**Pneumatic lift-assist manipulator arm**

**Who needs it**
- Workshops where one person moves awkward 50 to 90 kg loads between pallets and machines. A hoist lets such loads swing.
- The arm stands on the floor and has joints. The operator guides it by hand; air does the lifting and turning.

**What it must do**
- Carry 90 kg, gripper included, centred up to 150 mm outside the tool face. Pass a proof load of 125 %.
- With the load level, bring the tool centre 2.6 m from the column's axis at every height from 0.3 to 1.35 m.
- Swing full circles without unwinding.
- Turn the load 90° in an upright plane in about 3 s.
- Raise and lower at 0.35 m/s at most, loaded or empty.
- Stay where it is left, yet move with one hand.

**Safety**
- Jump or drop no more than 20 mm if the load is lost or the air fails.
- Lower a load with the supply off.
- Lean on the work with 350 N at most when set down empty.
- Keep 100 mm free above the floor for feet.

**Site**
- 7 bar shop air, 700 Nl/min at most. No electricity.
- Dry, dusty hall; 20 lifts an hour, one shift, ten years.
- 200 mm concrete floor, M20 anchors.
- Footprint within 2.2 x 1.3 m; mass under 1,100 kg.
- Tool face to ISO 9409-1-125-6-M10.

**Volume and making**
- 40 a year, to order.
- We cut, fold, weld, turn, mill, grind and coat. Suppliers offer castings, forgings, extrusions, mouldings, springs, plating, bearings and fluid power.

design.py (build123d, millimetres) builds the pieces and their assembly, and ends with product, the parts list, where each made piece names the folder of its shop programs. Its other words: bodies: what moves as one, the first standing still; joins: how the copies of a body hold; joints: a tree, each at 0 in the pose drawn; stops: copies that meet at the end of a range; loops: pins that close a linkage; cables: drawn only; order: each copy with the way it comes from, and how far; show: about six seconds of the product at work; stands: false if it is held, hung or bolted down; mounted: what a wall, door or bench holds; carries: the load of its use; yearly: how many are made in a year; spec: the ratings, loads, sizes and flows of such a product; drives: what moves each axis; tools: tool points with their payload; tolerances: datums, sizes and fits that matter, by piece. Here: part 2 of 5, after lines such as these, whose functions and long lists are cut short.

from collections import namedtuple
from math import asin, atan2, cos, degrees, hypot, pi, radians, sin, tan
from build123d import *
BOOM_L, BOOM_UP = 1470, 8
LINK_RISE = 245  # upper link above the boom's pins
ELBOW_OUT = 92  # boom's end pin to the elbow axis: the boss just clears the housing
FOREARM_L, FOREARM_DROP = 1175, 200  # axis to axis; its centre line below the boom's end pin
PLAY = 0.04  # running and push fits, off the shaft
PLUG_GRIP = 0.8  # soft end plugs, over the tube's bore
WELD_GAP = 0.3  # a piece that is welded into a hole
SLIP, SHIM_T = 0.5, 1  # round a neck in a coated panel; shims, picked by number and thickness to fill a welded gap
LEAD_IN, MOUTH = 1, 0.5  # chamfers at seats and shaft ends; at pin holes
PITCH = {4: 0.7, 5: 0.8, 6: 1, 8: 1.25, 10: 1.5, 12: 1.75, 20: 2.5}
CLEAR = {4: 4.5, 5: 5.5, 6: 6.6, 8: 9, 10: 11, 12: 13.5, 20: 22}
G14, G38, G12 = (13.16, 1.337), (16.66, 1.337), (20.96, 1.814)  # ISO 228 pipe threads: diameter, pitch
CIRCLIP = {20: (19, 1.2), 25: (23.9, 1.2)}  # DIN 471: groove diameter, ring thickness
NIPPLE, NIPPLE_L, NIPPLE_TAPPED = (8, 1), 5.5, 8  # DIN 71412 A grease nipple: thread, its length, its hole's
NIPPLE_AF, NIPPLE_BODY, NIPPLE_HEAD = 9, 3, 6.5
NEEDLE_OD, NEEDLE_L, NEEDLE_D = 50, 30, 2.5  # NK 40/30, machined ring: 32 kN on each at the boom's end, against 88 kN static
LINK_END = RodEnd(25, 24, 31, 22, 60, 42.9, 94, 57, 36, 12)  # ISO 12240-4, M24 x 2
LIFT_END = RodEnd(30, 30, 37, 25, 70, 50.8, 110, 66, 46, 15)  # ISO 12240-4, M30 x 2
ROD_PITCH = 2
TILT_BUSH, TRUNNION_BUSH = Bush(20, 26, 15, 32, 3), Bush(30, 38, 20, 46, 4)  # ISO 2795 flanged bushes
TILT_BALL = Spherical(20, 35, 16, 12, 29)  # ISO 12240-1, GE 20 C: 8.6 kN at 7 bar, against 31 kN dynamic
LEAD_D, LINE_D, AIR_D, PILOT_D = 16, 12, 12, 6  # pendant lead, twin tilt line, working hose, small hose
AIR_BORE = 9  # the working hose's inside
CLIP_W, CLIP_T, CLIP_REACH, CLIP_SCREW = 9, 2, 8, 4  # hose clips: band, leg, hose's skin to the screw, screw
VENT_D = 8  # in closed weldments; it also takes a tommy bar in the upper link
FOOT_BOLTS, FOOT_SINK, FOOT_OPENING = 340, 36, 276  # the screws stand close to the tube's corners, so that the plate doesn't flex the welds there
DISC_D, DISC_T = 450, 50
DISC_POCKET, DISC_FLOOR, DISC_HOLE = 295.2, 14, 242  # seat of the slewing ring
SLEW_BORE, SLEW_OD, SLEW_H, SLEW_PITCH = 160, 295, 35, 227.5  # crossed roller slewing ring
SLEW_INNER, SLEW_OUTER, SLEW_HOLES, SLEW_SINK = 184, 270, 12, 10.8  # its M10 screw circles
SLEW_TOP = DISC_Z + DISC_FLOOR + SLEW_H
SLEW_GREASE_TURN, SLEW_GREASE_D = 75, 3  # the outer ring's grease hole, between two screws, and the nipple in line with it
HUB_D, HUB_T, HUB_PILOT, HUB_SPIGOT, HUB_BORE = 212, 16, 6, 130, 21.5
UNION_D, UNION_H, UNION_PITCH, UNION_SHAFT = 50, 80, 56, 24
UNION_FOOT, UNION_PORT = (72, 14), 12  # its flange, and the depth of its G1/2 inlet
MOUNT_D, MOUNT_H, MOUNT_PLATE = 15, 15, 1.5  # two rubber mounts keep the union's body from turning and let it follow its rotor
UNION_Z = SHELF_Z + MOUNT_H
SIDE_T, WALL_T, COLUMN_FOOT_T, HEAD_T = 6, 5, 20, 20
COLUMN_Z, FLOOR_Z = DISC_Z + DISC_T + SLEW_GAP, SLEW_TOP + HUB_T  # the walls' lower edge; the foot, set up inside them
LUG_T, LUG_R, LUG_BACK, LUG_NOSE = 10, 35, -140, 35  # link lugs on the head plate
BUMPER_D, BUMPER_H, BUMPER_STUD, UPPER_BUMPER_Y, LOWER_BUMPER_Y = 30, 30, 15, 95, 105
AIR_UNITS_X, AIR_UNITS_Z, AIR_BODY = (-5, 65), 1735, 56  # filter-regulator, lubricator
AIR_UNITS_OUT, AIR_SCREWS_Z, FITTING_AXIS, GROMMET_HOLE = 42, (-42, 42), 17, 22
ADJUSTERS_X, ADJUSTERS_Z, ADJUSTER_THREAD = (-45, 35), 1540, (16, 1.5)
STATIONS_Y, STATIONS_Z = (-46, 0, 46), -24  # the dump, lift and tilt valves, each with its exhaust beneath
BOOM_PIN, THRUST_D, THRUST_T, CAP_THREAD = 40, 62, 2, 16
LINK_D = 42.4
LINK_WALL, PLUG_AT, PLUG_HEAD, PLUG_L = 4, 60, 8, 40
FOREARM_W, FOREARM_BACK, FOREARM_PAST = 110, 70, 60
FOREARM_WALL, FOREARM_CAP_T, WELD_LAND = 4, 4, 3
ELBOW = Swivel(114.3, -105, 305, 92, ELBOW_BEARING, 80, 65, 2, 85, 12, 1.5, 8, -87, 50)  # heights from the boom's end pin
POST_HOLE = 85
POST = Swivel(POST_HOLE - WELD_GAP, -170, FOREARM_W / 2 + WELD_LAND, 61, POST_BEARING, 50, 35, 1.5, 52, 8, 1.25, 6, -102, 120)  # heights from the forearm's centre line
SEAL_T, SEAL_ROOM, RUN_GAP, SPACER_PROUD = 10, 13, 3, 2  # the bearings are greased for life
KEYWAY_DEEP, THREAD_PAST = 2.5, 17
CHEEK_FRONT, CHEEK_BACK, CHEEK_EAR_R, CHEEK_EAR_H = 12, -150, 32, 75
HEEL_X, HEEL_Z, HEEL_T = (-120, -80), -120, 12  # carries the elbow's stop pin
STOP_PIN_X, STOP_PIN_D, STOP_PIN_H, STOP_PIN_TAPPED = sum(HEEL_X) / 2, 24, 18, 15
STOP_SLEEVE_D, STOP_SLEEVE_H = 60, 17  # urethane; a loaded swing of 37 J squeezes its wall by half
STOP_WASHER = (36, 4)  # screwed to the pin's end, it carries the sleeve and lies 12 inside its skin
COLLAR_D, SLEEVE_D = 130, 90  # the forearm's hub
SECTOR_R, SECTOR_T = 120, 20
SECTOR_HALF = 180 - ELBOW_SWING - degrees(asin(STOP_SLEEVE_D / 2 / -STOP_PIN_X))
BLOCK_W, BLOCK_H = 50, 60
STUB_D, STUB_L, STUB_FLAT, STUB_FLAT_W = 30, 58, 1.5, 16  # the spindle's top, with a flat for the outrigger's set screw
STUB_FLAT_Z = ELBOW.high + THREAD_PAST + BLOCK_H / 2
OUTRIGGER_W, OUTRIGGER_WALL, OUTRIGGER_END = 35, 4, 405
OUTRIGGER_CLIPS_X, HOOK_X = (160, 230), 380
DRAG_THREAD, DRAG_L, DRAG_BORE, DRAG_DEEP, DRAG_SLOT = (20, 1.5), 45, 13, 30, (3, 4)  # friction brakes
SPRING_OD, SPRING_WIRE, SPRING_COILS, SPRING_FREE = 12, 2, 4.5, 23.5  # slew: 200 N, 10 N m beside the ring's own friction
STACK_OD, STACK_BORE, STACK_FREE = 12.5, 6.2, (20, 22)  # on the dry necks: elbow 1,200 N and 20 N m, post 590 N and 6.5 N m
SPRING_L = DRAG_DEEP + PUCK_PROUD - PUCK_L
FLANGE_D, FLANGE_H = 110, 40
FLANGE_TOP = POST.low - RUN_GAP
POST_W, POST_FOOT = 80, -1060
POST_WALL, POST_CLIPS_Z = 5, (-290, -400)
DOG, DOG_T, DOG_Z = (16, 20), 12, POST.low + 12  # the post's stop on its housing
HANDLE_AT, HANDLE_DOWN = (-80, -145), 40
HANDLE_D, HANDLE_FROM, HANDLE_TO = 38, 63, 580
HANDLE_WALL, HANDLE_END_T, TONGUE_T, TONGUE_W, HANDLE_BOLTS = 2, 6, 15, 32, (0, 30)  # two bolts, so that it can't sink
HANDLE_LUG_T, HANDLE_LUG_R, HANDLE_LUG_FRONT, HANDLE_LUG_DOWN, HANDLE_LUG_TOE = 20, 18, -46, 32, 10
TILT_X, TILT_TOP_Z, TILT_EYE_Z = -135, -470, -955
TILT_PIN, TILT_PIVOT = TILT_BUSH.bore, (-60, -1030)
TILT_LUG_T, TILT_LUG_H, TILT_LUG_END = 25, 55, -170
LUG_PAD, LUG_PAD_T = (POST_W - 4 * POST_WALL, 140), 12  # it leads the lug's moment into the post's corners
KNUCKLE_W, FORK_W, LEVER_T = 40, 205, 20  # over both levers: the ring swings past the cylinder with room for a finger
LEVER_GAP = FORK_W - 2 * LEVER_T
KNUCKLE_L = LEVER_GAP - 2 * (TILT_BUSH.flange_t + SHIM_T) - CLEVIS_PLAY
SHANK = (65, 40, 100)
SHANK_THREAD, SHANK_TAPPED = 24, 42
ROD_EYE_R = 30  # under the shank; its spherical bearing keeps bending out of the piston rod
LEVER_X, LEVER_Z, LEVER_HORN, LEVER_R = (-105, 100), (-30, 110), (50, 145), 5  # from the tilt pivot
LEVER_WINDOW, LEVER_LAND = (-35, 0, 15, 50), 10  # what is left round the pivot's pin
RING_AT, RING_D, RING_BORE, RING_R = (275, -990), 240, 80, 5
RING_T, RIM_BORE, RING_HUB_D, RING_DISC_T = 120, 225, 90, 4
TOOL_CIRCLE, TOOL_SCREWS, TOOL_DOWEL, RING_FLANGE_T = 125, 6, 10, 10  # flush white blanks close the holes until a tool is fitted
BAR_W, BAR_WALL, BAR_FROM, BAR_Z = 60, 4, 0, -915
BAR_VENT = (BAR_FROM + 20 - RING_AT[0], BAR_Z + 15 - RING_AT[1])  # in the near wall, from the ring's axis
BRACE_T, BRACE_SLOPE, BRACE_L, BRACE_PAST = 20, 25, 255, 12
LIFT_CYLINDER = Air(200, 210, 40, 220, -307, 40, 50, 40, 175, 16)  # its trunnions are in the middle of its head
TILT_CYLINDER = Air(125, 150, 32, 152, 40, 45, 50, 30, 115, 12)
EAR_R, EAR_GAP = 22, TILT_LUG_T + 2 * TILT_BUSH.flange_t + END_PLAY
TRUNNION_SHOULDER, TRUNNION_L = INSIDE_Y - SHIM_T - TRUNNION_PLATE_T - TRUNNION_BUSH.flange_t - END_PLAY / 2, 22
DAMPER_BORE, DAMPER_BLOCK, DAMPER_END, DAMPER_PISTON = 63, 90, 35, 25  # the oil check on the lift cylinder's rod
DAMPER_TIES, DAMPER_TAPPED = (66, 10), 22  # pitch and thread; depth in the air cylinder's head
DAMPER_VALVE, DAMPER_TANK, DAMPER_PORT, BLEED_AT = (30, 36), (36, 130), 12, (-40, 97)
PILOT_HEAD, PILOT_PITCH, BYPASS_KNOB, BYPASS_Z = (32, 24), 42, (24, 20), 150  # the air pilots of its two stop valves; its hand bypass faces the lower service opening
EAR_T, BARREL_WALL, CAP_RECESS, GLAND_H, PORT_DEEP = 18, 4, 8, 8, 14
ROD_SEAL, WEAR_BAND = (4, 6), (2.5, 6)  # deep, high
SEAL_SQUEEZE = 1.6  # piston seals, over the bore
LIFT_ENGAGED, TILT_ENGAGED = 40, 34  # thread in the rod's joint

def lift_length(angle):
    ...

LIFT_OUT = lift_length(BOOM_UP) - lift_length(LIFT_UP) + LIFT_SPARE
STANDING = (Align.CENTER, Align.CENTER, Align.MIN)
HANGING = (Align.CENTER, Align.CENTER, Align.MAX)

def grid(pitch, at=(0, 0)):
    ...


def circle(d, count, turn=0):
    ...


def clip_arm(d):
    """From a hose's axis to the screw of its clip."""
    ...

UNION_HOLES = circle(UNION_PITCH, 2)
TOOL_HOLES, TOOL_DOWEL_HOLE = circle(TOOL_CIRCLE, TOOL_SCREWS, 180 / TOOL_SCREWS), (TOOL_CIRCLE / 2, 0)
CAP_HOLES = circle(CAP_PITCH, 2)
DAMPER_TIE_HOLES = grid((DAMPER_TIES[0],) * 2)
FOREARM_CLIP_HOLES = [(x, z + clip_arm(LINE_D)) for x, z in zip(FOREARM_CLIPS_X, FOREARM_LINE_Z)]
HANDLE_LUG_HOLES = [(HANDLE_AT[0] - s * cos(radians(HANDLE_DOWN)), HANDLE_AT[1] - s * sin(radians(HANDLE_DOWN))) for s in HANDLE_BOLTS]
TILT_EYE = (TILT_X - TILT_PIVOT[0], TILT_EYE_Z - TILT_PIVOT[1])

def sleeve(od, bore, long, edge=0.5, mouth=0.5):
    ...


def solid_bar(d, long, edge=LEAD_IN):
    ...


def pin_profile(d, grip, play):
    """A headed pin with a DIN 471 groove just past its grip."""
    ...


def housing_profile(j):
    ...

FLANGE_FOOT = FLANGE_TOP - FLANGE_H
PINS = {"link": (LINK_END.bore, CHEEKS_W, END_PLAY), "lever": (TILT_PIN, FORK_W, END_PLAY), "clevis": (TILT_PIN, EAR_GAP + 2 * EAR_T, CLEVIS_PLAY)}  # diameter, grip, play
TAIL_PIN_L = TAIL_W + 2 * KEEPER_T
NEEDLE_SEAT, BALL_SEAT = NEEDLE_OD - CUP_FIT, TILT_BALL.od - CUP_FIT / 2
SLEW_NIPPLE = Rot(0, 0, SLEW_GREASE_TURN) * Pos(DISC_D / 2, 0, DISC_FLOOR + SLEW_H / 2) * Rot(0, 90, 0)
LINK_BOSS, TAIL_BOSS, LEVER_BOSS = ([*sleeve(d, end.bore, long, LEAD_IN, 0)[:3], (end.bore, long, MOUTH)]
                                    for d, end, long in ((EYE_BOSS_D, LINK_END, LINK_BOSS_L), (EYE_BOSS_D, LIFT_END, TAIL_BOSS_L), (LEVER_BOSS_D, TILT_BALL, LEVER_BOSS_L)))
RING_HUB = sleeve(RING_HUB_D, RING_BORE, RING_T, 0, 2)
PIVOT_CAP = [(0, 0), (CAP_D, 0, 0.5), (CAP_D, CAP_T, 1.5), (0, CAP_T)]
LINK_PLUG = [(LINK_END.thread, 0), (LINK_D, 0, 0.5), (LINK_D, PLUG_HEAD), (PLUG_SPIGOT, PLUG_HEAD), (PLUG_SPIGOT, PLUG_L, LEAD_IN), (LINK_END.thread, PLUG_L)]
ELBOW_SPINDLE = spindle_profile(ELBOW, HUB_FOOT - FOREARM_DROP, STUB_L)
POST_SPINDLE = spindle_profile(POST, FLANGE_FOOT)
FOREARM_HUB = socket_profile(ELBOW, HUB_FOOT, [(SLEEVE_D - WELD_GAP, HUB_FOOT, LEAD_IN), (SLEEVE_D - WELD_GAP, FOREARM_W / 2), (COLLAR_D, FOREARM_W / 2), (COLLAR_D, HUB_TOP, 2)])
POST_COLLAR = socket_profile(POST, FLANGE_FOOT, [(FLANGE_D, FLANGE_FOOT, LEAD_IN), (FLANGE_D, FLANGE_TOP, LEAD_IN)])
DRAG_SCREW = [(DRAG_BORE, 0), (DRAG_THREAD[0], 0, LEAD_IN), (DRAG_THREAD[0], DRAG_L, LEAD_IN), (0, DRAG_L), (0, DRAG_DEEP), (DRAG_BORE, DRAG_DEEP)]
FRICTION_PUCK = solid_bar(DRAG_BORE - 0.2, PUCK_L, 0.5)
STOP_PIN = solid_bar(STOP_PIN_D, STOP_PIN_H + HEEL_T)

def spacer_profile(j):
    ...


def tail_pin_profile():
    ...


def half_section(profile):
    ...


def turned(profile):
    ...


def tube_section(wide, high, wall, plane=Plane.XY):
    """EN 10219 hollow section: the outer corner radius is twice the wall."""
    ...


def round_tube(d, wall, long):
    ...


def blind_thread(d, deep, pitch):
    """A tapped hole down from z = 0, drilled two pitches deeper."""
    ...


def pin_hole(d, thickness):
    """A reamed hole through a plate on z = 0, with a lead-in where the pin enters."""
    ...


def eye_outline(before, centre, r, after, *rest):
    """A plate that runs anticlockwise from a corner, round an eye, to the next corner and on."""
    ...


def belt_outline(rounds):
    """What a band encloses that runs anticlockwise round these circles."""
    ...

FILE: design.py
def make_pivot_shim():
    with BuildPart() as shim:
        Cylinder(THRUST_D / 2, SHIM_T, align=STANDING)
        Hole((BOOM_PIN + SLIP) / 2)
    return shim.part


def make_pivot_cap():
    with BuildPart() as cap:
        revolve(half_section(PIVOT_CAP), Axis.Z)
        with Locations(CAP_HOLES):
            Hole(CLEAR[8] / 2)
    return cap.part


LINK_TUBE_L = BOOM_L - 2 * (PLUG_AT + PLUG_HEAD)


def make_link_tube():
    with BuildPart() as tube:
        add(round_tube(LINK_D, LINK_WALL, LINK_TUBE_L))
        with Locations(Location((0, 0, PLUG_L + PLUG_AT), (0, 90, 0))):
            Hole(VENT_D / 2)  # a bar turns the link to set the elbow plumb
    return tube.part


def make_right_hand_plug():
    return turned(LINK_PLUG)


def make_left_hand_plug():
    return turned(LINK_PLUG)


def make_link_pin():
    return turned(pin_profile(*PINS["link"]))


def make_tail_pin():
    with BuildPart() as pin:
        revolve(half_section(tail_pin_profile()), Axis.Z)
        with Locations((0, 0, TAIL_PIN_L)):
            add(blind_thread(8, CAP_THREAD, PITCH[8]), mode=Mode.SUBTRACT)  # for a puller
    return pin.part


def make_lever_pin():
    return turned(pin_profile(*PINS["lever"]))


def make_clevis_pin():
    return turned(pin_profile(*PINS["clevis"]))


# ================================================================ elbow and post swivels
def swivel_housing(j):
    with BuildPart() as housing:
        revolve(half_section(housing_profile(j)), Axis.Z)
        with BuildSketch(Plane.YZ):
            with Locations((0, j.drag_z)):
                Circle(DRAG_THREAD[0] / 2)
        extrude(amount=j.od, mode=Mode.SUBTRACT)
    return housing.part


def make_elbow_housing():
    return swivel_housing(ELBOW)


def make_post_housing():
    return swivel_housing(POST)


def keyway(j):
    """Floor, and the heights between which the tab washer's keyway runs."""
    return j.thread / 2 - KEYWAY_DEEP, j.high + 2, j.high + THREAD_PAST + j.key


def swivel_spindle(j, profile):
    floor, start, end = keyway(j)
    with BuildPart() as spindle:
        revolve(half_section(profile), Axis.Z)
        with BuildSketch(Plane.YZ.offset(floor)):
            with Locations((0, (start + end) / 2)):
                SlotCenterToCenter(end - start, j.key, rotation=90)
        extrude(amount=j.thread, mode=Mode.SUBTRACT)
    return spindle.part


def make_elbow_spindle():
    with BuildPart() as spindle:
        add(swivel_spindle(ELBOW, ELBOW_SPINDLE))
        with Locations((STUB_D / 2 - STUB_FLAT, 0, STUB_FLAT_Z)):
            Box(STUB_D, STUB_D, STUB_FLAT_W, align=(Align.MIN, Align.CENTER, Align.CENTER), mode=Mode.SUBTRACT)
    return spindle.part


def make_post_spindle():
    return swivel_spindle(POST, POST_SPINDLE)


def make_elbow_spacer():
    return turned(spacer_profile(ELBOW))


def make_post_spacer():
    return turned(spacer_profile(POST))


def make_elbow_cheek():
    neck, ear, top = -ELBOW.od / 2, -ELBOW_OUT - CHEEK_EAR_R, LINK_RISE + CHEEK_EAR_R
    with BuildPart() as cheek:
        with BuildSketch() as outline:
            Polygon((CHEEK_FRONT, ELBOW.low + LUG_T), (CHEEK_FRONT, top), (ear, top), (ear, LINK_RISE - CHEEK_EAR_R), (neck, LINK_RISE - CHEEK_EAR_R),
                    (neck, CHEEK_EAR_H), (CHEEK_BACK, CHEEK_EAR_H), (CHEEK_BACK, -CHEEK_EAR_H), (HEEL_X[0], -CHEEK_EAR_H), (HEEL_X[0], HEEL_Z),
                    (HEEL_X[1], HEEL_Z), (neck, ELBOW.low + LUG_T), align=None)
            fillet(outline.vertices().filter_by_position(Axis.X, ear - 1, ear + 1), CHEEK_EAR_R - LUG_T / 2)
            fillet(outline.vertices().filter_by_position(Axis.X, neck - 1, neck + 1), LUG_T)
            fillet(outline.vertices().group_by(Axis.X)[0], LUG_T)
        extrude(amount=LUG_T)
        with Locations((-ELBOW_OUT, 0)):
            add(pin_hole(BOOM_PIN, LUG_T), mode=Mode.SUBTRACT)
        with Locations((-ELBOW_OUT, LINK_RISE)):
            add(pin_hole(LINK_END.bore, LUG_T), mode=Mode.SUBTRACT)
    return cheek.part


def make_heel_bar():
    with BuildPart() as bar:
        Box(HEEL_X[1] - HEEL_X[0], ELBOW.od, HEEL_T, align=STANDING)
        Hole((STOP_PIN_D + WELD_GAP) / 2)
    return bar.part


def make_elbow_stop_pin():
    with BuildPart() as pin:
        revolve(half_section(STOP_PIN), Axis.Z)
        with Locations(Rot(180, 0, 0)):
            add(blind_thread(6, STOP_PIN_TAPPED, PITCH[6]), mode=Mode.SUBTRACT)
    return pin.part


def make_drag_screw():
    with BuildPart() as screw:
        revolve(half_section(DRAG_SCREW), Axis.Z)
        with Locations((0, 0, DRAG_L)):
            Box(DRAG_L, *DRAG_SLOT, align=HANGING, mode=Mode.SUBTRACT)
    return screw.part


def make_friction_puck():
    return turned(FRICTION_PUCK)


def make_drag_spring():
    return round_tube(SPRING_OD, SPRING_WIRE, SPRING_L)


# ================================================================ forearm and outrigger
def make_forearm_tube():
    with BuildPart() as tube:
        extrude(tube_section(FOREARM_W, FOREARM_W, FOREARM_WALL, Plane.YZ.offset(-FOREARM_BACK)), FOREARM_BACK + FOREARM_L + FOREARM_PAST)
        Cylinder(SLEEVE_D / 2, FOREARM_W, mode=Mode.SUBTRACT)
        with Locations((FOREARM_L, 0)):
            Cylinder(POST_HOLE / 2, FOREARM_W, mode=Mode.SUBTRACT)
        with BuildSketch(Plane.XZ):
            with Locations(FOREARM_CLIP_HOLES):
                Circle(CLIP_SCREW / 2)
        extrude(amount=FOREARM_W, mode=Mode.SUBTRACT)
    return tube.part


def make_forearm_cap():
    with BuildPart() as cap:
        with BuildSketch():
            RectangleRounded(FOREARM_W, FOREARM_W, 2 * FOREARM_WALL)
        extrude(amount=FOREARM_CAP_T)
    return cap.part


def make_forearm_hub():
    return turned(FOREARM_HUB)


def make_stop_sector():
    half = SECTOR_R * tan(radians(SECTOR_HALF))
    with BuildPart() as sector:
        with BuildSketch():
            Polygon((0, 0), (SECTOR_R, -half), (SECTOR_R, half), align=None)
            Circle(SECTOR_R, mode=Mode.INTERSECT)
            Circle(COLLAR_D / 2, mode=Mode.SUBTRACT)
        extrude(amount=SECTOR_T)
    return sector.part


def make_post_stop():
    with BuildPart() as dog:
        Box(*DOG, DOG_T, align=(Align.MIN, Align.CENTER, Align.MIN))
    return dog.part


def make_outrigger_block():
    with BuildPart() as block:
        Box(BLOCK_W, BLOCK_W, BLOCK_H, align=STANDING)
        Hole(STUB_D / 2)
        with BuildSketch(Plane.YZ):
            with Locations((0, BLOCK_H / 2)):
                Circle(8 / 2)
        extrude(amount=-BLOCK_W, mode=Mode.SUBTRACT)
    return block.part


def make_outrigger_tube():
    with BuildPart() as tube:
        extrude(tube_section(OUTRIGGER_W, OUTRIGGER_W, OUTRIGGER_WALL, Plane.YZ.offset(BLOCK_W / 2)), OUTRIGGER_END - BLOCK_W / 2)
        with BuildSketch():
            with Locations([(x, 0) for x in OUTRIGGER_CLIPS_X]):
                Circle(CLIP_SCREW / 2)
        extrude(amount=-OUTRIGGER_W, mode=Mode.SUBTRACT)
        with Locations((HOOK_X, 0)):
            Hole(6 / 2)  # tapped through both walls
    return tube.part


# ================================================================ post, handle and tool
def make_post_collar():
    return turned(POST_COLLAR)


POST_CLIP_HOLES = [(clip_arm(LINE_D), z) for z in POST_CLIPS_Z]


def make_post_tube():
    with BuildPart() as tube:
        extrude(tube_section(POST_W, POST_W, POST_WALL, Plane.XY.offset(POST_FOOT)), FLANGE_FOOT - POST_FOOT)
        with BuildSketch(Plane.XZ):
            with Locations(POST_CLIP_HOLES):
                Circle(CLIP_SCREW / 2)
        extrude(amount=-POST_W, mode=Mode.SUBTRACT)
    return tube.part


def make_handle_lug():
    """It sits on the collar's edge and reaches down the handle to the second bolt."""
    rim, foot = -FLANGE_D / 2, FLANGE_TOP - HANDLE_LUG_DOWN
    with BuildPart() as lug:
        with BuildSketch() as outline:
            add(eye_outline((HANDLE_LUG_FRONT, HANDLE_AT[1]), HANDLE_AT, HANDLE_LUG_R, (rim - HANDLE_LUG_TOE, foot), (rim, foot), (rim, FLANGE_TOP), (HANDLE_LUG_FRONT, FLANGE_TOP)))
            add(belt_outline([(at, HANDLE_LUG_R) for at in HANDLE_LUG_HOLES]))
            fillet(outline.vertices().sort_by_distance((HANDLE_AT[0], FLANGE_TOP))[0], HANDLE_LUG_TOE / 2)
        extrude(amount=HANDLE_LUG_T, dir=(0, 0, 1))
        with Locations(HANDLE_LUG_HOLES):
            Hole(CLEAR[10] / 2)
    return lug.part


def make_handle_tongue():
    with BuildPart() as tongue:
        with BuildSketch():
            Circle(TONGUE_W / 2)
            Rectangle(HANDLE_FROM - HANDLE_END_T, TONGUE_W, align=(Align.MIN, Align.CENTER))
        extrude(amount=TONGUE_T)
        with Locations([(x, 0) for x in HANDLE_BOLTS]):
            Hole(CLEAR[10] / 2)
    return tongue.part


def make_handle_end():
    with BuildPart() as end:
        Cylinder(HANDLE_D / 2, HANDLE_END_T, align=STANDING)
    return end.part


def make_handle_tube():
    return round_tube(HANDLE_D, HANDLE_WALL, HANDLE_TO - HANDLE_FROM)


def make_cylinder_lug():
    """Origin at the pin."""
    with BuildPart() as lug:
        with BuildSketch() as outline:
            with Locations((TILT_LUG_END - TILT_X, 0)):
                Rectangle(-POST_W / 2 - LUG_PAD_T - TILT_LUG_END, TILT_LUG_H, align=(Align.MIN, Align.CENTER))
            fillet(outline.vertices().group_by(Axis.X)[0], TILT_PIN)
        extrude(amount=TILT_LUG_T)
        Hole(TILT_BUSH.od / 2)
    return lug.part


def make_lug_pad():
    with BuildPart() as pad:
        with BuildSketch():
            RectangleRounded(*LUG_PAD, LUG_PAD_T)
        extrude(amount=LUG_PAD_T)
    return pad.part


def make_knuckle():
    with BuildPart() as knuckle:
        Box(KNUCKLE_W, KNUCKLE_W, KNUCKLE_L, align=STANDING)
        Hole(TILT_BUSH.od / 2)
    return knuckle.part


def make_rod_shank():
    with BuildPart() as shank:
        Box(*SHANK, align=STANDING)
        with Locations((0, 0, SHANK[2])):
            add(blind_thread(SHANK_THREAD, SHANK_TAPPED, ROD_PITCH), mode=Mode.SUBTRACT)
    return shank.part


def make_rod_eye():
    """Origin at the pin; the bearing's seat is an M7 fit."""
    with BuildPart() as eye:
        with BuildSketch():
            Circle(ROD_EYE_R)
            Rectangle(2 * ROD_EYE_R, ROD_EYE_R, align=(Align.CENTER, Align.MIN))
        extrude(amount=TILT_BALL.ring_w)
        add(pin_hole(BALL_SEAT, TILT_BALL.ring_w), mode=Mode.SUBTRACT)
    return eye.part


def make_tilt_lever():
    """Origin at the tilt pivot."""
    (back, front), (low, high), (horn, top), (x0, z0, x1, z1) = LEVER_X, LEVER_Z, LEVER_HORN, LEVER_WINDOW
    with BuildPart() as lever:
        with BuildSketch() as outline:
            Polygon((back, low), (front, low), (front, top), (horn, top), (horn - top + high, high), (back, high), align=None)
            fillet(outline.vertices(), LEVER_R)
        extrude(amount=LEVER_T)
        with BuildSketch() as window:
            Polygon((x0, z0), (x1, z0), (x1, z1), (x0, z1), align=None)
            Circle(TILT_PIN / 2 + LEVER_LAND, mode=Mode.SUBTRACT)
            fillet(window.vertices(), LEVER_R)
        extrude(amount=LEVER_T, mode=Mode.SUBTRACT)
        with Locations((0, 0), TILT_EYE):
            add(pin_hole(TILT_PIN, LEVER_T), mode=Mode.SUBTRACT)
    return lever.part


def make_lever_boss():
    return turned(LEVER_BOSS)


def make_lever_tie():
    """Its vent faces the floor."""
    with BuildPart() as tie:
        extrude(tube_section(BAR_W, BAR_W, BAR_WALL), LEVER_GAP)
        with BuildSketch(Plane.XZ):
            with Locations((0, LEVER_GAP / 2)):
                Circle(VENT_D / 2)
        extrude(amount=BAR_W, mode=Mode.SUBTRACT)
    return tie.part


def make_top_bar():
    """Origin on the ring's axis, which is z; its end is coped to the ring."""
    with BuildPart() as bar:
        extrude(tube_section(BAR_W, BAR_W, BAR_WALL, Plane(origin=(BAR_FROM - RING_AT[0], BAR_Z - RING_AT[1], BAR_W / 2), x_dir=(0, 1, 0), z_dir=(1, 0, 0))), RING_AT[0] - BAR_FROM)
        Cylinder(RING_D / 2, BAR_W, align=STANDING, mode=Mode.SUBTRACT)
        with Locations((*BAR_VENT, BAR_W)):
            Hole(VENT_D / 2, BAR_W / 2)
    return bar.part


def make_brace_bar():
    with BuildPart() as bar:
        Box(BRACE_L, BRACE_T, BAR_W, align=(Align.MAX, Align.MAX, Align.MIN))
    return bar.part


def make_ring_rim():
    with BuildPart() as rim:
        revolve(half_section(sleeve(RING_D, RIM_BORE, RING_T, 0, 0)), Axis.Z)
        fillet(rim.edges().filter_by(GeomType.CIRCLE).group_by(SortBy.RADIUS)[-1], RING_R)
        with BuildSketch(Plane.YZ):
            with Locations((0, BAR_W / 2)):
                Circle(VENT_D / 2)  # it opens into the top bar
        extrude(amount=RING_D, mode=Mode.SUBTRACT)
    return rim.part


def ring_face(thickness):
    with BuildPart() as disc:
        Cylinder((RIM_BORE - WELD_GAP) / 2, thickness, align=STANDING)
        Hole((RING_HUB_D + WELD_GAP) / 2)
    return disc.part


def make_ring_disc():
    return ring_face(RING_DISC_T)


def make_ring_flange():
    with BuildPart() as flange:
        add(ring_face(RING_FLANGE_T))
        with Locations(TOOL_HOLES):
            Hole(10 / 2)
        with Locations(TOOL_DOWEL_HOLE):
            Hole(TOOL_DOWEL / 2)
    return flange.part


def make_ring_hub():
    return turned(RING_HUB)


# ================================================================ bought: screws, nuts and rings
CAP_HEADS = {5: (8.5, 4), 6: (10, 5), 8: (13, 6), 10: (16, 8), 12: (18, 10)}  # ISO 4762: head, key
BUTTON_HEADS = {4: (7.6, 2.2, 2.5), 5: (9.5, 2.75, 3), 6: (10.5, 3.3, 4), 8: (14, 4.4, 5), 10: (17.5, 5.5, 6)}  # ISO 7380: head, height, key
LOCK_NUTS = {4: (7, 3.2, 5), 8: (13, 6.8, 9.2), 10: (16, 8.4, 11.4)}  # ISO 10511: across flats, hexagon's height, height
FOOT_SCREW_L, HANDLE_BOLT_L, SET_SCREW_L, STOP_SCREW_L = 50, 55, 12, 16
SUNK_6 = (13.44, 4)  # ISO 10642: head, key
HEX_10, WASHER_10 = (16, 6.4), (10.5, 20, 2)  # ISO 4017 head, ISO 7089


def hexagon(af, z=0):
    with BuildSketch(Plane.XY.offset(z)) as outline:
        RegularPolygon(af / 2, 6, major_radius=False)
    return outline.sketch


def screw(d, long, head, key):
    top = max(p[1] for p in head)
    with BuildPart() as piece:
        revolve(half_section([(0, -long), (d, -long, 0.6), *head, (0, top)]), Axis.Z)
        extrude(hexagon(key, top), -0.45 * key - 0.5, mode=Mode.SUBTRACT)
    return piece.part


def cap_screw(d, long):
    head, key = CAP_HEADS[d]
    return screw(d, long, [(d, 0), (head, 0), (head, d, d / 10)], key)


def button_screw(d, long):
    head, high, key = BUTTON_HEADS[d]
    return screw(d, long, [(d, 0), (head, 0), (head, 0.15 * high), (0.9 * head, 0.42 * high), (0.7 * head, 0.75 * high), (0.42 * head, high)], key)


def make_foot_screw():
    return screw(20, FOOT_SCREW_L, [(20, (20 - FOOT_SINK) / 2), (FOOT_SINK, 0)], 12)  # DIN 7991


def make_stop_screw():
    head, key = SUNK_6
    return screw(6, STOP_SCREW_L, [(6, (6 - head) / 2), (head, 0)], key)


def make_stop_washer():
    """z = 0 is its countersunk face."""
    (d, thick), head = STOP_WASHER, SUNK_6[0]
    return turned([(head, 0), (d, 0, 0.5), (d, -thick, 0.5), (CLEAR[6], -thick), (CLEAR[6], (CLEAR[6] - head) / 2)])


def make_flange_blank():
    """It carries nothing, and holds in the thread by the nylon's own friction."""
    with BuildPart() as blank:
        Cylinder(10 / 2, RING_FLANGE_T, align=HANGING)
        chamfer(blank.edges().group_by(Axis.Z)[0], 0.8)
        Box(10, 1.6, 3, align=HANGING, mode=Mode.SUBTRACT)
    return blank.part


def make_dowel_blank():
    return turned([(0, 0), (0, -1), (TOOL_DOWEL - 2, -1), (TOOL_DOWEL - 2, -RING_FLANGE_T), (TOOL_DOWEL + PLUG_GRIP / 2, -RING_FLANGE_T, 0.5), (TOOL_DOWEL + PLUG_GRIP / 2, 0)])


def make_set_screw():
    return screw(8, SET_SCREW_L, [(8, 0)], 4)


def hex_nut(d, af, high):
    with BuildPart() as nut:
        extrude(hexagon(af), high)
        revolve(half_section(solid_bar(1.16 * af, high, 0.08 * af)), Axis.Z, mode=Mode.INTERSECT)
        Hole(d / 2)
    return nut.part


def make_handle_bolt():
    with BuildPart() as bolt:
        extrude(hexagon(HEX_10[0]), HEX_10[1])
        Cylinder(10 / 2, HANDLE_BOLT_L, align=HANGING)
    return bolt.part


def nylon_nut(d):
    af, metal, high = LOCK_NUTS[d]
    with BuildPart() as nut:
        extrude(hexagon(af), metal)
        Cylinder(0.45 * af, high, align=STANDING)
        Hole(d / 2)
    return nut.part


def washer(bore, od, thick):
    return round_tube(od, (od - bore) / 2, thick)


def make_grease_nipple():
    with BuildPart() as nipple:
        Cylinder(NIPPLE[0] / 2, NIPPLE_L, align=HANGING)
        chamfer(nipple.edges().group_by(Axis.Z)[0], 0.6)
        with BuildSketch():
            RegularPolygon(NIPPLE_AF / 2, 6, major_radius=False, rotation=30)
        extrude(amount=NIPPLE_BODY)
        with BuildSketch(Plane(origin=(0, 0, NIPPLE_BODY), x_dir=(1, 0, 0), z_dir=(0, -1, 0))):
            Polygon((0, 0), (3, 0), (2.45, 1.4), (2.45, 2.8), (NIPPLE_HEAD / 2, 3.8), (NIPPLE_HEAD / 2, 4.9), (1.6, 7.5), (0, 7.5), align=None)
        revolve(axis=Axis.Z)
        with Locations((0, 0, NIPPLE_BODY + 7.5)):
            Cylinder(1, 1, mode=Mode.SUBTRACT)
            with Locations((0, 0, -0.9)):
                Sphere(0.9)  # the ball that closes it
        with Locations((0, 0, -NIPPLE_L)):
            Cylinder(1.25, NIPPLE_L + NIPPLE_BODY, align=STANDING, mode=Mode.SUBTRACT)
    return nipple.part


def circlip(d):
    groove, thick = CIRCLIP[d]
    with BuildPart() as ring:
        with BuildSketch():
            with Locations((0, d / 40)):
                Circle(groove / 2 + d / 10)
            with Locations((-d / 6, -groove / 2 - d / 20), (d / 6, -groove / 2 - d / 20)):
                Circle(d / 10)
                Circle(1, mode=Mode.SUBTRACT)
            Circle(groove / 2, mode=Mode.SUBTRACT)
            Rectangle(d / 6, d, align=(Align.CENTER, Align.MAX), mode=Mode.SUBTRACT)
        extrude(amount=thick)
    return ring.part


def lock_nut(j):
    with BuildPart() as nut:
        revolve(half_section([(j.thread, 0), (j.nut_d, 0), (j.nut_d, j.nut_h, 2), (j.thread, j.nut_h)]), Axis.Z)
        with PolarLocations(j.nut_d / 2, 4):
            Box(2 * KEYWAY_DEEP, j.key, j.nut_h, align=STANDING, mode=Mode.SUBTRACT)
    return nut.part


def tab_washer(j):
    """One tab lies in the spindle's keyway, one is bent up into a slot of the nut."""
    tab = j.key - 0.5
    with BuildPart() as ring:
        Cylinder(j.nut_d / 2, j.tab_t, align=STANDING)
        Hole(j.thread / 2 + 0.1)
        with Locations((j.thread / 2, 0)):
            Box(2 * KEYWAY_DEEP - 0.5, tab, j.tab_t, align=STANDING)
        with Locations((-j.nut_d / 2 + KEYWAY_DEEP / 2, 0)):
            Box(j.tab_t, tab, j.nut_h / 2, align=STANDING)
    return ring.part


# ================================================================ bought: bearings, seals and stops
def slew_ring(edge, gap):
    race, mid, roller = SLEW_PITCH + gap, SLEW_H / 2, 10
    return half_section([(edge, 0, LEAD_IN), (race, 0), (race, mid - roller), (race + 2 * roller, mid), (race, mid + roller), (race, SLEW_H), (edge, SLEW_H, LEAD_IN)])


def make_slew_outer_ring():
    with BuildPart() as ring:
        revolve(slew_ring(SLEW_OD, 0.3), Axis.Z)
        with Locations([(x, y, SLEW_H) for x, y in circle(SLEW_OUTER, SLEW_HOLES)]):
            CounterBoreHole(CLEAR[10] / 2, 17.5 / 2, SLEW_SINK)
        with Locations(Pos(0, 0, -DISC_FLOOR) * SLEW_NIPPLE):
            Cylinder(SLEW_GREASE_D / 2, DISC_D / 2, align=HANGING, mode=Mode.SUBTRACT)
    return ring.part

def make_slew_inner_ring():
    with BuildPart() as ring:
        revolve(slew_ring(SLEW_BORE, -0.3), Axis.Z)
        with Locations(circle(SLEW_INNER, SLEW_HOLES)):
            Hole(10 / 2)
    return ring.part


RACE_ANGLE, ROLLERS = 15, 18  # taper roller bearings


def race(b, z):
    """Diameter of the cup's raceway, z from the cup's back."""
    return b.od - 0.42 * (b.od - b.bore) + 2 * z * tan(radians(RACE_ANGLE))


def taper_cup(b):
    return turned([(race(b, 0), 0), (b.od, 0, LEAD_IN), (b.od, b.cup), (race(b, b.cup), b.cup)])


def taper_cone(b):
    roller, mid, front = 0.2 * (b.od - b.bore), b.wide / 2, b.wide - b.cone
    across = 2 * roller / cos(radians(RACE_ANGLE))
    rib = b.wide - 0.15 * b.cone
    with BuildPart() as cone:
        revolve(half_section([(b.bore, front), (race(b, front) - across + 0.6, front), (race(b, rib) - across + 0.6, rib), (race(b, rib) - across / 2, rib),
                              (race(b, rib) - across / 2, b.wide), (b.bore, b.wide, LEAD_IN)]), Axis.Z)
        with PolarLocations((race(b, mid) - across / 2) / 2 - 0.03, ROLLERS):
            with Locations(Location((0, 0, mid), (0, RACE_ANGLE, 0))):
                Cylinder(roller / 2, 0.55 * b.cone)
    return cone.part


def lip_seal(j):
    od, web = j.bearing.od, 2
    return turned([(od, 0), (od, SEAL_T, 0.5), (od - 2 * web, SEAL_T), (od - 2 * web, web), (j.land + 2.5 * web, web), (j.land + 2 * web, SEAL_T - 1),
                   (j.land, SEAL_T - web), (j.land + web, 0)])


def make_needle_cup():
    lip, way, rib = BOOM_PIN + 1, BOOM_PIN + 2 * NEEDLE_D, NEEDLE_D
    return turned([(lip, 0), (NEEDLE_OD, 0, 0.5), (NEEDLE_OD, NEEDLE_L, 0.5), (lip, NEEDLE_L), (lip, NEEDLE_L - rib), (way, NEEDLE_L - rib), (way, rib), (lip, rib)])


def make_needle_cage():
    long = NEEDLE_L - 2 * NEEDLE_D - 0.2
    with BuildPart() as cage:
        with Locations((0, 0, NEEDLE_L / 2)):
            Cylinder(BOOM_PIN / 2 + 0.7 * NEEDLE_D, long)
            Hole(BOOM_PIN / 2 + 0.3 * NEEDLE_D)
            with PolarLocations((BOOM_PIN + NEEDLE_D) / 2, 24):
                Cylinder(NEEDLE_D / 2 - 0.005, long - 2)
    return cage.part


def rod_end_eye(e):
    """Its pin runs along y, its stud toward -z."""
    with BuildPart() as eye:
        Cylinder(e.eye / 2, e.eye_w, rotation=(90, 0, 0))
        revolve(half_section([(0, -e.long), (e.thread, -e.long, LEAD_IN), (e.thread, -e.eye / 2 - 2), (e.eye_w - 2, -e.ball / 2 - 2), (0, -e.ball / 2 - 2)]), Axis.Z)
        Sphere(e.ball / 2 + 0.03, mode=Mode.SUBTRACT)
    return eye.part


def rod_end_ball(e):
    with BuildPart() as ball:
        Sphere(e.ball / 2)
        Box(2 * e.ball, e.ball_w, 2 * e.ball, mode=Mode.INTERSECT)
        with Locations(Plane.XZ):
            Hole(e.bore / 2)
    return ball.part


def make_tilt_bearing_ring():
    """Its pin runs along y."""
    b = TILT_BALL
    with BuildPart() as ring:
        Cylinder(b.od / 2, b.ring_w, rotation=(90, 0, 0))
        chamfer(ring.edges().filter_by(GeomType.CIRCLE), 0.3)
        Sphere(b.ball / 2 + 0.03, mode=Mode.SUBTRACT)
    return ring.part


def flanged_bush(b):
    """The flange stands on z = 0, the sleeve points to -z."""
    foot = b.flange_t - b.long
    return turned([(b.bore, foot, 0.3), (b.od, foot, 0.5), (b.od, 0), (b.flange, 0), (b.flange, b.flange_t), (b.bore, b.flange_t, 0.3)])


def make_lift_bumper():
    return turned([(0, -BUMPER_STUD), (8, -BUMPER_STUD, 0.6), (8, 0), (BUMPER_D, 0), (BUMPER_D, BUMPER_H, 2), (0, BUMPER_H)])


def make_stop_sleeve():
    return turned(sleeve(STOP_SLEEVE_D, STOP_PIN_D - PLUG_GRIP, STOP_SLEEVE_H))


def make_disc_spring_stack():
    return washer(STACK_BORE, STACK_OD, SPRING_L)


def make_mount_plate():
    return turned([(0, -STUD_L), (4, -STUD_L, 0.5), (4, 0), (MOUNT_D - 0.6, 0), (MOUNT_D - 0.6, MOUNT_PLATE), (0, MOUNT_PLATE)])


def make_mount_rubber():
    return turned([(0, MOUNT_PLATE), (MOUNT_D, MOUNT_PLATE), (MOUNT_D, MOUNT_H - MOUNT_PLATE), (0, MOUNT_H - MOUNT_PLATE)])


# ================================================================ bought: tie-rod air cylinders, trunnions or clevis pin along y, rod toward +z, ports toward +x
def levels(c):
    """Cap's inner face, floor of the bore, head's inner face, head's outer face."""
    floor = c.neck + c.cap - CAP_RECESS
    roof = floor + c.piston + c.stroke
    return c.neck + c.cap, floor, roof, roof + c.head


def port_heights(c):
    cap, floor, roof, top = levels(c)
    return (c.neck + floor) / 2, (roof + top) / 2


def end_block(c, start, thick, port_z, outer):
    """A square end with its four tie-rod holes, their nut recesses at the outer face, and a G3/8 port."""
    with BuildPart() as block:
        with BuildSketch(Plane.XY.offset(start)):
            RectangleRounded(c.block, c.block, 4)
        extrude(amount=thick)
        with Locations([(x, y, outer) for x, y in grid((c.ties, c.ties))]):
            Cylinder(c.tie_d / 2, 2 * thick, mode=Mode.SUBTRACT)
            Cylinder(0.8 * c.tie_d, 2 * c.tie_d, mode=Mode.SUBTRACT)
        with Locations(Location((c.block / 2, 0, port_z), (0, 90, 0))):
            Cylinder(G38[0] / 2, PORT_DEEP, align=HANGING, mode=Mode.SUBTRACT)
            Cylinder(AIR_D / 2, c.block / 2, align=HANGING, mode=Mode.SUBTRACT)
    return block.part


def cylinder_cap(c):
    inner, floor, _, _ = levels(c)
    port = port_heights(c)[0]
    with BuildPart() as cap:
        add(end_block(c, c.neck, c.cap, port, c.neck))
        revolve(half_section([(0, port - AIR_D), (c.rod, port - AIR_D), (c.rod, floor), (c.bore, floor), (c.bore, inner), (0, inner)]), Axis.Z, mode=Mode.SUBTRACT)
    return cap.part


def make_tilt_cap():
    with BuildPart() as cap:
        add(cylinder_cap(TILT_CYLINDER))
        with BuildSketch(Plane.XZ.offset(EAR_GAP / 2), Plane.XZ.offset(-EAR_GAP / 2 - EAR_T)):
            Circle(EAR_R)
            Rectangle(2 * EAR_R, TILT_CYLINDER.neck, align=(Align.CENTER, Align.MIN))
            Circle(TILT_PIN / 2, mode=Mode.SUBTRACT)
        extrude(amount=EAR_T)
    return cap.part


def cylinder_head(c):
    _, _, roof, top = levels(c)
    with BuildPart() as head:
        add(end_block(c, roof, c.head, port_heights(c)[1], top))
        with Locations((0, 0, top)):
            Hole(c.rod / 2 + 6)
    return head.part


def make_lift_head():
    """It has two sockets for the trunnions, four threads for the oil check, and a push-in port for the lowering valve."""
    c = LIFT_CYLINDER
    with BuildPart() as head:
        add(cylinder_head(c))
        with Locations(Plane.XZ.offset(c.block / 2), Plane.ZX.offset(c.block / 2)):
            Cylinder(TRUNNION_BUSH.bore / 2, TRUNNION_BUSH.bore, align=HANGING, mode=Mode.SUBTRACT)
        with Locations([(x, y, DAMPER_FOOT) for x, y in DAMPER_TIE_HOLES]):
            Cylinder(DAMPER_TIES[1] / 2, DAMPER_TAPPED, align=HANGING, mode=Mode.SUBTRACT)
        with Locations((*BLEED_AT, DAMPER_FOOT)):
            add(spigot(PILOT_D, PORT_L))
    return head.part


def make_trunnion():
    """z = 0 is the head's side."""
    d, collar, shoulder = TRUNNION_BUSH.bore, TRUNNION_BUSH.flange, TRUNNION_SHOULDER - LIFT_CYLINDER.block / 2
    return turned([(0, -d), (d, -d), (d, 0), (collar, 0), (collar, shoulder), (d - PLAY, shoulder), (d - PLAY, shoulder + TRUNNION_L, LEAD_IN), (0, shoulder + TRUNNION_L)])


def cylinder_gland(c):
    top, start = levels(c)[3], port_heights(c)[1] + AIR_D / 2 + 2
    bore, groove = c.rod + 0.1, c.rod + 2 * ROD_SEAL[0]
    return turned([(bore, start), (c.rod + 12, start), (c.rod + 12, top), (c.rod + 28, top), (c.rod + 28, top + GLAND_H, LEAD_IN), (bore, top + GLAND_H),
                   (bore, top + ROD_SEAL[1]), (groove, top + ROD_SEAL[1]), (groove, top), (bore, top)])


def rod_seal(c):
    """Seal and wiper in one."""
    top, (wide, high) = levels(c)[3], ROD_SEAL
    return turned([(c.rod, top), (c.rod + 2 * wide, top), (c.rod + 2 * wide, top + high), (c.rod, top + high), (c.rod + wide / 2, top + high / 2)])


def cylinder_barrel(c):
    start, _, end, _ = levels(c)
    return turned([(c.bore, start), (c.bore + 2 * BARREL_WALL, start), (c.bore + 2 * BARREL_WALL, end), (c.bore, end)])


def cylinder_tie(c):
    nut, top = 1.6 * c.tie_d, levels(c)[3]
    return turned([(0, c.neck), (nut, c.neck, LEAD_IN), (nut, c.neck + c.tie_d), (c.tie_d, c.neck + c.tie_d), (c.tie_d, top - c.tie_d), (nut, top - c.tie_d), (nut, top, LEAD_IN), (0, top)])


def seal_band(c):
    """Groove diameter and the heights of the piston's seal, drawn in."""
    mid = levels(c)[1] + c.piston / 2
    return c.bore - 12, mid - 5, mid + 5


def wear_band(c):
    start, inside, outside = levels(c)[1] + 2, c.bore - 2 * WEAR_BAND[0], c.bore - PLAY
    return [(inside, start), (outside, start), (outside, start + WEAR_BAND[1]), (inside, start + WEAR_BAND[1])]


def piston_rod(c, end):
    floor, (groove, low, high), d = levels(c)[1], seal_band(c), c.bore - 0.4
    (band, start), (_, stop) = wear_band(c)[::3]
    return turned([(0, floor), (d, floor), (d, start), (band, start), (band, stop), (d, stop), (d, low), (groove, low), (groove, high), (d, high), (d, floor + c.piston), (c.rod, floor + c.piston), *end])


def piston_seal(c):
    groove, low, high = seal_band(c)
    return turned([(groove, low), (c.bore + SEAL_SQUEEZE, low, 0.5), (c.bore + SEAL_SQUEEZE, high, 0.5), (groove, high)])


LIFT_EYE = lift_length(BOOM_UP) - LIFT_OUT  # the rod end's centre with the rod drawn in
LIFT_FACE = LIFT_EYE - LIFT_END.long + LIFT_ENGAGED
SHANK_FACE = TILT_TOP_Z - TILT_EYE_Z - ROD_EYE_R - SHANK[2]
TILT_SHOULDER = SHANK_FACE - LINK_END.nut_h - 6
DAMPER_FOOT = levels(LIFT_CYLINDER)[3]
DAMPER_FLOOR = DAMPER_FOOT + DAMPER_END
DAMPER_ROOF = DAMPER_FLOOR + DAMPER_PISTON + LIFT_CYLINDER.stroke
DAMPER_TIE_L = DAMPER_ROOF + DAMPER_END - DAMPER_FOOT + DAMPER_TAPPED - 2
DAMPER_SEAL = [(DAMPER_BORE - 8, DAMPER_FLOOR + 8), (DAMPER_BORE - 8, DAMPER_FLOOR + DAMPER_PISTON - 8)]
DAMPER_WIPER = DAMPER_ROOF + DAMPER_END - GLAND_H - DAMPER_FOOT  # above the air gland's
DAMPER_PORTS = [Pos(DAMPER_BLOCK / 2, 0, z) * Rot(0, 90, 0) for z in (DAMPER_FLOOR - DAMPER_PORT, DAMPER_ROOF + DAMPER_PORT)]
PILOT_HEADS = [Pos(DAMPER_BLOCK / 2 + DAMPER_VALVE[0], 0, DAMPER_ROOF + DAMPER_PORT - k * PILOT_PITCH) * Rot(0, 90, 0) for k in (0, 1)]
SINK_PILOT, RISE_PILOT = (at * Pos(0, 0, PILOT_HEAD[1]) for at in PILOT_HEADS)
SHUTTLE = PILOT_HEADS[0] * Pos(0, PILOT_HEAD[0] / 2 - 2, PILOT_HEAD[1] / 2) * Rot(-90, 0, 0)  # the sink pilot's second socket


def make_lift_rod():
    """One rod carries the air piston and the oil piston."""
    rod, d, floor, (low, high), top = LIFT_CYLINDER.rod, DAMPER_BORE - 0.4, LIFT_FACE - LIFT_ENGAGED - 8, DAMPER_SEAL, DAMPER_FLOOR + DAMPER_PISTON
    oil_piston = [(rod, DAMPER_FLOOR), (d, DAMPER_FLOOR), (d, low[1]), low, high, (d, high[1]), (d, top), (rod, top)]
    return piston_rod(LIFT_CYLINDER, [*oil_piston, (rod, LIFT_FACE, LEAD_IN), (LIFT_END.thread, LIFT_FACE), (LIFT_END.thread, floor), (0, floor)])


def make_damper_seal():
    low, high = DAMPER_SEAL
    return turned([low, (DAMPER_BORE + SEAL_SQUEEZE, low[1], 0.5), (DAMPER_BORE + SEAL_SQUEEZE, high[1], 0.5), high])


def make_damper_barrel():
    """The oil check's barrel and its two ends in one"""
    rod, long = LIFT_CYLINDER.rod, DAMPER_ROOF - DAMPER_FLOOR
    with BuildPart() as barrel:
        with BuildSketch(Plane.XY.offset(DAMPER_FOOT), Plane.XY.offset(DAMPER_ROOF)):
            RectangleRounded(DAMPER_BLOCK, DAMPER_BLOCK, 4)
            Circle(rod / 2 + 0.05, mode=Mode.SUBTRACT)
            with Locations(DAMPER_TIE_HOLES):
                Circle(CLEAR[DAMPER_TIES[1]] / 2, mode=Mode.SUBTRACT)
        extrude(amount=DAMPER_END)
        with BuildSketch(Plane.XY.offset(DAMPER_FLOOR)):
            Circle(DAMPER_BORE / 2 + BARREL_WALL)
            Circle(DAMPER_BORE / 2, mode=Mode.SUBTRACT)
        extrude(amount=long)
        with Locations((0, 0, DAMPER_FOOT)):
            Cylinder(rod / 2 + 14, GLAND_H, align=STANDING, mode=Mode.SUBTRACT)  # it centres on the air gland
        with Locations((0, 0, DAMPER_FOOT + DAMPER_WIPER)):
            Cylinder(rod / 2 + ROD_SEAL[0], ROD_SEAL[1], align=STANDING, mode=Mode.SUBTRACT)
        with Locations(DAMPER_PORTS):
            Cylinder(DAMPER_PORT / 2, PORT_DEEP, align=HANGING, mode=Mode.SUBTRACT)
    return barrel.part


def make_damper_tie():
    """It draws the oil check onto the air cylinder's head."""
    return cap_screw(DAMPER_TIES[1], DAMPER_TIE_L)


def make_damper_valve():
    """It joins the oil check's two ends through a flow regulator and two opposed air-piloted stop valves, and carries the hand bypass and, below the valves' pilots, the sprung make-up tank."""
    (thick, wide), (tank, tall), (knob, high) = DAMPER_VALVE, DAMPER_TANK, BYPASS_KNOB
    with BuildPart() as valve:
        with Locations((DAMPER_BLOCK / 2, 0, DAMPER_FOOT + GLAND_H)):
            Box(thick, wide, DAMPER_ROOF + DAMPER_END - DAMPER_FOOT - GLAND_H, align=(Align.MIN, Align.CENTER, Align.MIN))
        with Locations((DAMPER_BLOCK / 2 + thick + tank / 4, 0, DAMPER_ROOF - DAMPER_END - PILOT_HEAD[0])):
            Cylinder(tank / 2 - 1, tall, align=HANGING)
        with Locations(DAMPER_PORTS):
            Cylinder(DAMPER_PORT / 2, PORT_DEEP, align=HANGING)
        with Locations(PILOT_HEADS):
            Cylinder(PILOT_HEAD[0] / 2, PILOT_HEAD[1], align=STANDING)
        with Locations(SINK_PILOT, RISE_PILOT, SHUTTLE):
            add(spigot(PILOT_D, PORT_L))
        with Locations(Location((DAMPER_BLOCK / 2 + thick / 2, wide / 2, BYPASS_Z), (-90, 0, 0))):
            add(turned([(0, 0), (knob / 2, 0), (knob / 2, high / 2), (knob, high / 2), (knob, high, LEAD_IN), (0, high)]))
    return valve.part


def make_tilt_rod():
    tip = SHANK_FACE + TILT_ENGAGED
    return piston_rod(TILT_CYLINDER, [(TILT_CYLINDER.rod, TILT_SHOULDER, LEAD_IN), (SHANK_THREAD, TILT_SHOULDER), (SHANK_THREAD, tip, LEAD_IN), (0, tip)])


# ================================================================ bought: air fittings and valves; a thread's shoulder is at z = 0
STUD_L, SPIGOT_L, ORIFICE = 10, 26, AIR_BORE
ADJUSTER_NECK, ADJUSTER_KNOB, ADJUSTER_NUT = 16, (14, 10), (24, 8)
INLET_L, G12_STUB = 88, 20  # the inlet valve, from its shoulder to its far end; its thread and the rotor's, from the face that they pass to their ends
PUSH_IN_AF, PUSH_IN_HEX, PUSH_IN_STUD, PUSH_IN_TAPPED = 24, 7, 9, 11  # straight G1/2 fittings: hexagon, male thread, female thread
PUSH_IN_BODY, PUSH_IN_COLLAR, PUSH_IN_STOP = (19.8, 23), (16, 26), 3  # diameter and height; the hose goes in as far as the stop
UNION_SHOULDER, UNION_TOP = SLEW_TOP - HUB_PILOT - UNION_Z, FLOOR_Z + COLUMN_FOOT_T + G12_STUB - UNION_Z
UNION_NUT, UNION_SEAL = (27, 6), (30, 5)
VALVE, PORT_L = (104, 42, 42), 12
VALVE_HOLES = [(-22, -14), (22, 14)]
VALVE_SCREW_HOLES = [(station - y, STATIONS_Z + x) for station in STATIONS_Y for x, y in VALVE_HOLES]
GAUGE_D, GAUGE_T, GAUGE_OUT, GAUGE_ARBOR = 50, 24, AIR_BODY / 2 + 6, 3
BOWL_DOWN, BOWL_RING, KNOB, SIGHT = 152, 8, (42, 90), (22, 74)


def spigot(hose, long):
    """A push-in socket along z."""
    return turned([(0, 0), (hose + 8, 0), (hose + 8, long, 0.8), (hose + 0.2, long), (hose + 0.2, long - 6), (0, long - 6)])


def fitting(stem, d, high, working, pilots=()):
    """A round body on its stem, with push-in sockets as (turn, hose); the working ones are open to each other."""
    with BuildPart() as body:
        revolve(half_section([*stem, (d, 0), (d, high, 2), (0, high)]), Axis.Z)
        for turn, hose in (*working, *pilots):
            with Locations(Pos(0, 0, FITTING_AXIS) * Rot(0, 0, turn) * Rot(0, 90, 0)):
                add(spigot(hose, SPIGOT_L))
        for turn, hose in working:
            with Locations(Pos(0, 0, FITTING_AXIS) * Rot(0, 0, turn) * Rot(0, 90, 0)):
                Cylinder(hose / 2 * AIR_BORE / AIR_D, SPIGOT_L, align=STANDING, mode=Mode.SUBTRACT)
    return body.part


def port_fitting(d, high, working, pilots=()):
    with BuildPart() as body:
        add(fitting([(0, -STUD_L), (G38[0], -STUD_L, 0.6), (G38[0], 0)], d, high, working, pilots))
        with Locations((0, 0, FITTING_AXIS + ORIFICE / 2 + 1)):
            Cylinder(ORIFICE / 2, SPIGOT_L + STUD_L + FITTING_AXIS, align=HANGING, mode=Mode.SUBTRACT)
    return body.part


def make_port_elbow():
    return port_fitting(24, FITTING_AXIS + 14, [(0, AIR_D)])


def make_lift_lock_valve():
    return port_fitting(26, 2 * FITTING_AXIS, [(0, AIR_D)], [(180, PILOT_D)])


def make_tilt_lock_valve():
    """Its inlet is a tee: the second socket pilots the other lock valve."""
    with BuildPart() as valve:
        add(port_fitting(26, 2 * FITTING_AXIS, [(0, PILOT_D), (180, PILOT_D)], [(90, PILOT_D)]))
        with Locations((0, 0, 2 * FITTING_AXIS)):
            Cylinder(4, 3, align=STANDING)  # bleed button
    return valve.part


def panel_valve(sockets):
    """Its neck and knob pass the column's wall from inside."""
    (d, _), (knob, high), neck = ADJUSTER_THREAD, ADJUSTER_KNOB, -ADJUSTER_NECK
    stem = [(0, neck - 2 - high), (knob, neck - 2 - high, LEAD_IN), (knob, neck - 2), (knob / 2, neck - 2), (knob / 2, neck), (d, neck, 0.6), (d, 0)]
    return fitting(stem, 24, FITTING_AXIS + 14, sockets)


def make_speed_adjuster():
    return panel_valve([(0, AIR_D), (180, AIR_D)])


def make_lowering_valve():
    return panel_valve([(0, PILOT_D), (180, PILOT_D)])


def make_balance_valve():
    """Its setting knob faces the box's lid; the exhaust leaves by a sintered cap."""
    with BuildPart() as valve:
        revolve(half_section([(0, -STUD_L), (G14[0], -STUD_L, 0.6), (G14[0], 0), (26, 0), (26, 24), (20, 24), (18, 32), (0, 32)]), Axis.Z)
        with Locations(Plane.XZ * Pos(0, 12)):
            add(turned([(0, 0), (16, 0), (16, 26), (20, 26), (20, 42, LEAD_IN), (0, 42)]))
    return valve.part


def make_breather():
    with BuildPart() as plug:
        extrude(hexagon(19), 5)
        Cylinder(G38[0] / 2, STUD_L, align=HANGING)
        Hole(ORIFICE / 2)
    return plug.part


def push_in(stem, hex_from):
    """A straight fitting for the working hose, with its release collar; the joint that its thread seals is at z = 0."""
    (body, neck), (collar, top), bore = PUSH_IN_BODY, PUSH_IN_COLLAR, AIR_D + 0.2
    with BuildPart() as piece:
        extrude(hexagon(PUSH_IN_AF, hex_from), PUSH_IN_HEX - hex_from)
        Hole(G12[0] / 2 + 0.5)
        revolve(half_section([*stem, (PUSH_IN_AF - 1, PUSH_IN_HEX), (body, PUSH_IN_HEX), (body, neck, 0.8), (collar, neck), (collar, top), (bore, top), (bore, PUSH_IN_STOP), (ORIFICE, PUSH_IN_STOP)]), Axis.Z)
    return piece.part


def make_male_hose_fitting():
    return push_in([(ORIFICE, -PUSH_IN_STUD), (G12[0], -PUSH_IN_STUD, 0.6), (G12[0], 0), (PUSH_IN_AF - 1, 0)], 0)


def make_female_hose_fitting():
    return push_in([(ORIFICE, 0), (G12[0], 0), (G12[0], -PUSH_IN_TAPPED), (PUSH_IN_AF - 1, -PUSH_IN_TAPPED)], -PUSH_IN_TAPPED)


def make_air_inlet():
    with BuildPart() as inlet:
        revolve(half_section([(0, -G12_STUB), (G12[0], -G12_STUB, 0.6), (G12[0], 0), (24, 0), (24, 22), (40, 22, 2), (40, 64, 2), (17, 64), (17, INLET_L, LEAD_IN), (0, INLET_L)]), Axis.Z)
        extrude(hexagon(30), 12)
        Cylinder(AIR_D / 2, 2 * INLET_L, mode=Mode.SUBTRACT)
    return inlet.part


def make_union_body():
    bore, (seal, high), floor, (foot, thick) = UNION_SHAFT + 0.1, UNION_SEAL, UNION_H / 4, UNION_FOOT
    with BuildPart() as body:
        revolve(half_section([(G12[0], 0), (foot, 0, 0.5), (foot, thick, LEAD_IN), (UNION_D, thick), (UNION_D, UNION_H, LEAD_IN), (bore, UNION_H), (bore, 2 * floor + high), (seal, 2 * floor + high),
                              (seal, 2 * floor), (bore, 2 * floor), (bore, floor), (AIR_D, floor), (AIR_D, UNION_PORT), (G12[0], UNION_PORT)]), Axis.Z)
        with Locations(UNION_HOLES):
            Cylinder(4 / 2, 12, align=STANDING, mode=Mode.SUBTRACT)
    return body.part


def make_union_seal():
    (seal, high), start = UNION_SEAL, UNION_H / 2
    return turned([(UNION_SHAFT - 0.8, start + 0.5, 0.5), (seal, start + 0.5, 0.5), (seal, start + high - 0.5, 0.5), (UNION_SHAFT - 0.8, start + high - 0.5, 0.5)])


def make_union_rotor():
    neck, floor = UNION_SHOULDER - 12, UNION_H / 4
    return turned([(AIR_D, floor), (UNION_SHAFT, floor), (UNION_SHAFT, neck), (32, neck), (32, UNION_SHOULDER), (G12[0], UNION_SHOULDER), (G12[0], UNION_TOP, 0.6), (AIR_D, UNION_TOP)])


def air_unit(top):
    """Square head on the port axis x, bowl below, knob or sight dome above."""
    half, (d, high) = AIR_BODY / 2, top
    with BuildPart() as unit:
        Box(AIR_BODY, AIR_BODY, AIR_BODY)
        fillet(unit.edges().filter_by(Axis.Z), 8)
        with BuildSketch(Plane.XZ) as section:
            Polygon((0, -BOWL_DOWN), (half - 1, -BOWL_DOWN), (half - 1, half), (d / 2 - 3, half + 10), (d / 2 - 3, high - d), (d / 2, high - d), (d / 2, high), (0, high), align=None)
            fillet(section.vertices().sort_by_distance((half, -BOWL_DOWN))[0], half - 8)
            fillet(section.vertices().sort_by_distance((d / 2, high))[0], 5)
        revolve(axis=Axis.Z)
        with Locations((0, 0, -half)):
            Cylinder(half + 1, BOWL_RING, align=HANGING)  # the bowl's bayonet ring
        with Locations((0, 0, -BOWL_DOWN)):
            Cylinder(4, 8, align=HANGING)  # drain
        with Locations([Location((s * half, 0, 0), (0, s * 90, 0)) for s in (-1, 1)]):
            Cylinder(G38[0] / 2, PORT_DEEP, align=HANGING, mode=Mode.SUBTRACT)
        Cylinder(AIR_D / 2, AIR_BODY, rotation=(0, 90, 0), mode=Mode.SUBTRACT)
    return unit.part


def make_filter_regulator():
    with BuildPart() as unit:
        add(air_unit(KNOB))
        with Locations(Plane.XZ.offset(AIR_BODY / 2)):
            Cylinder(G14[0] / 2, PORT_DEEP, align=HANGING, mode=Mode.SUBTRACT)  # G1/4 gauge port
    return unit.part


def make_lubricator():
    return air_unit(SIGHT)
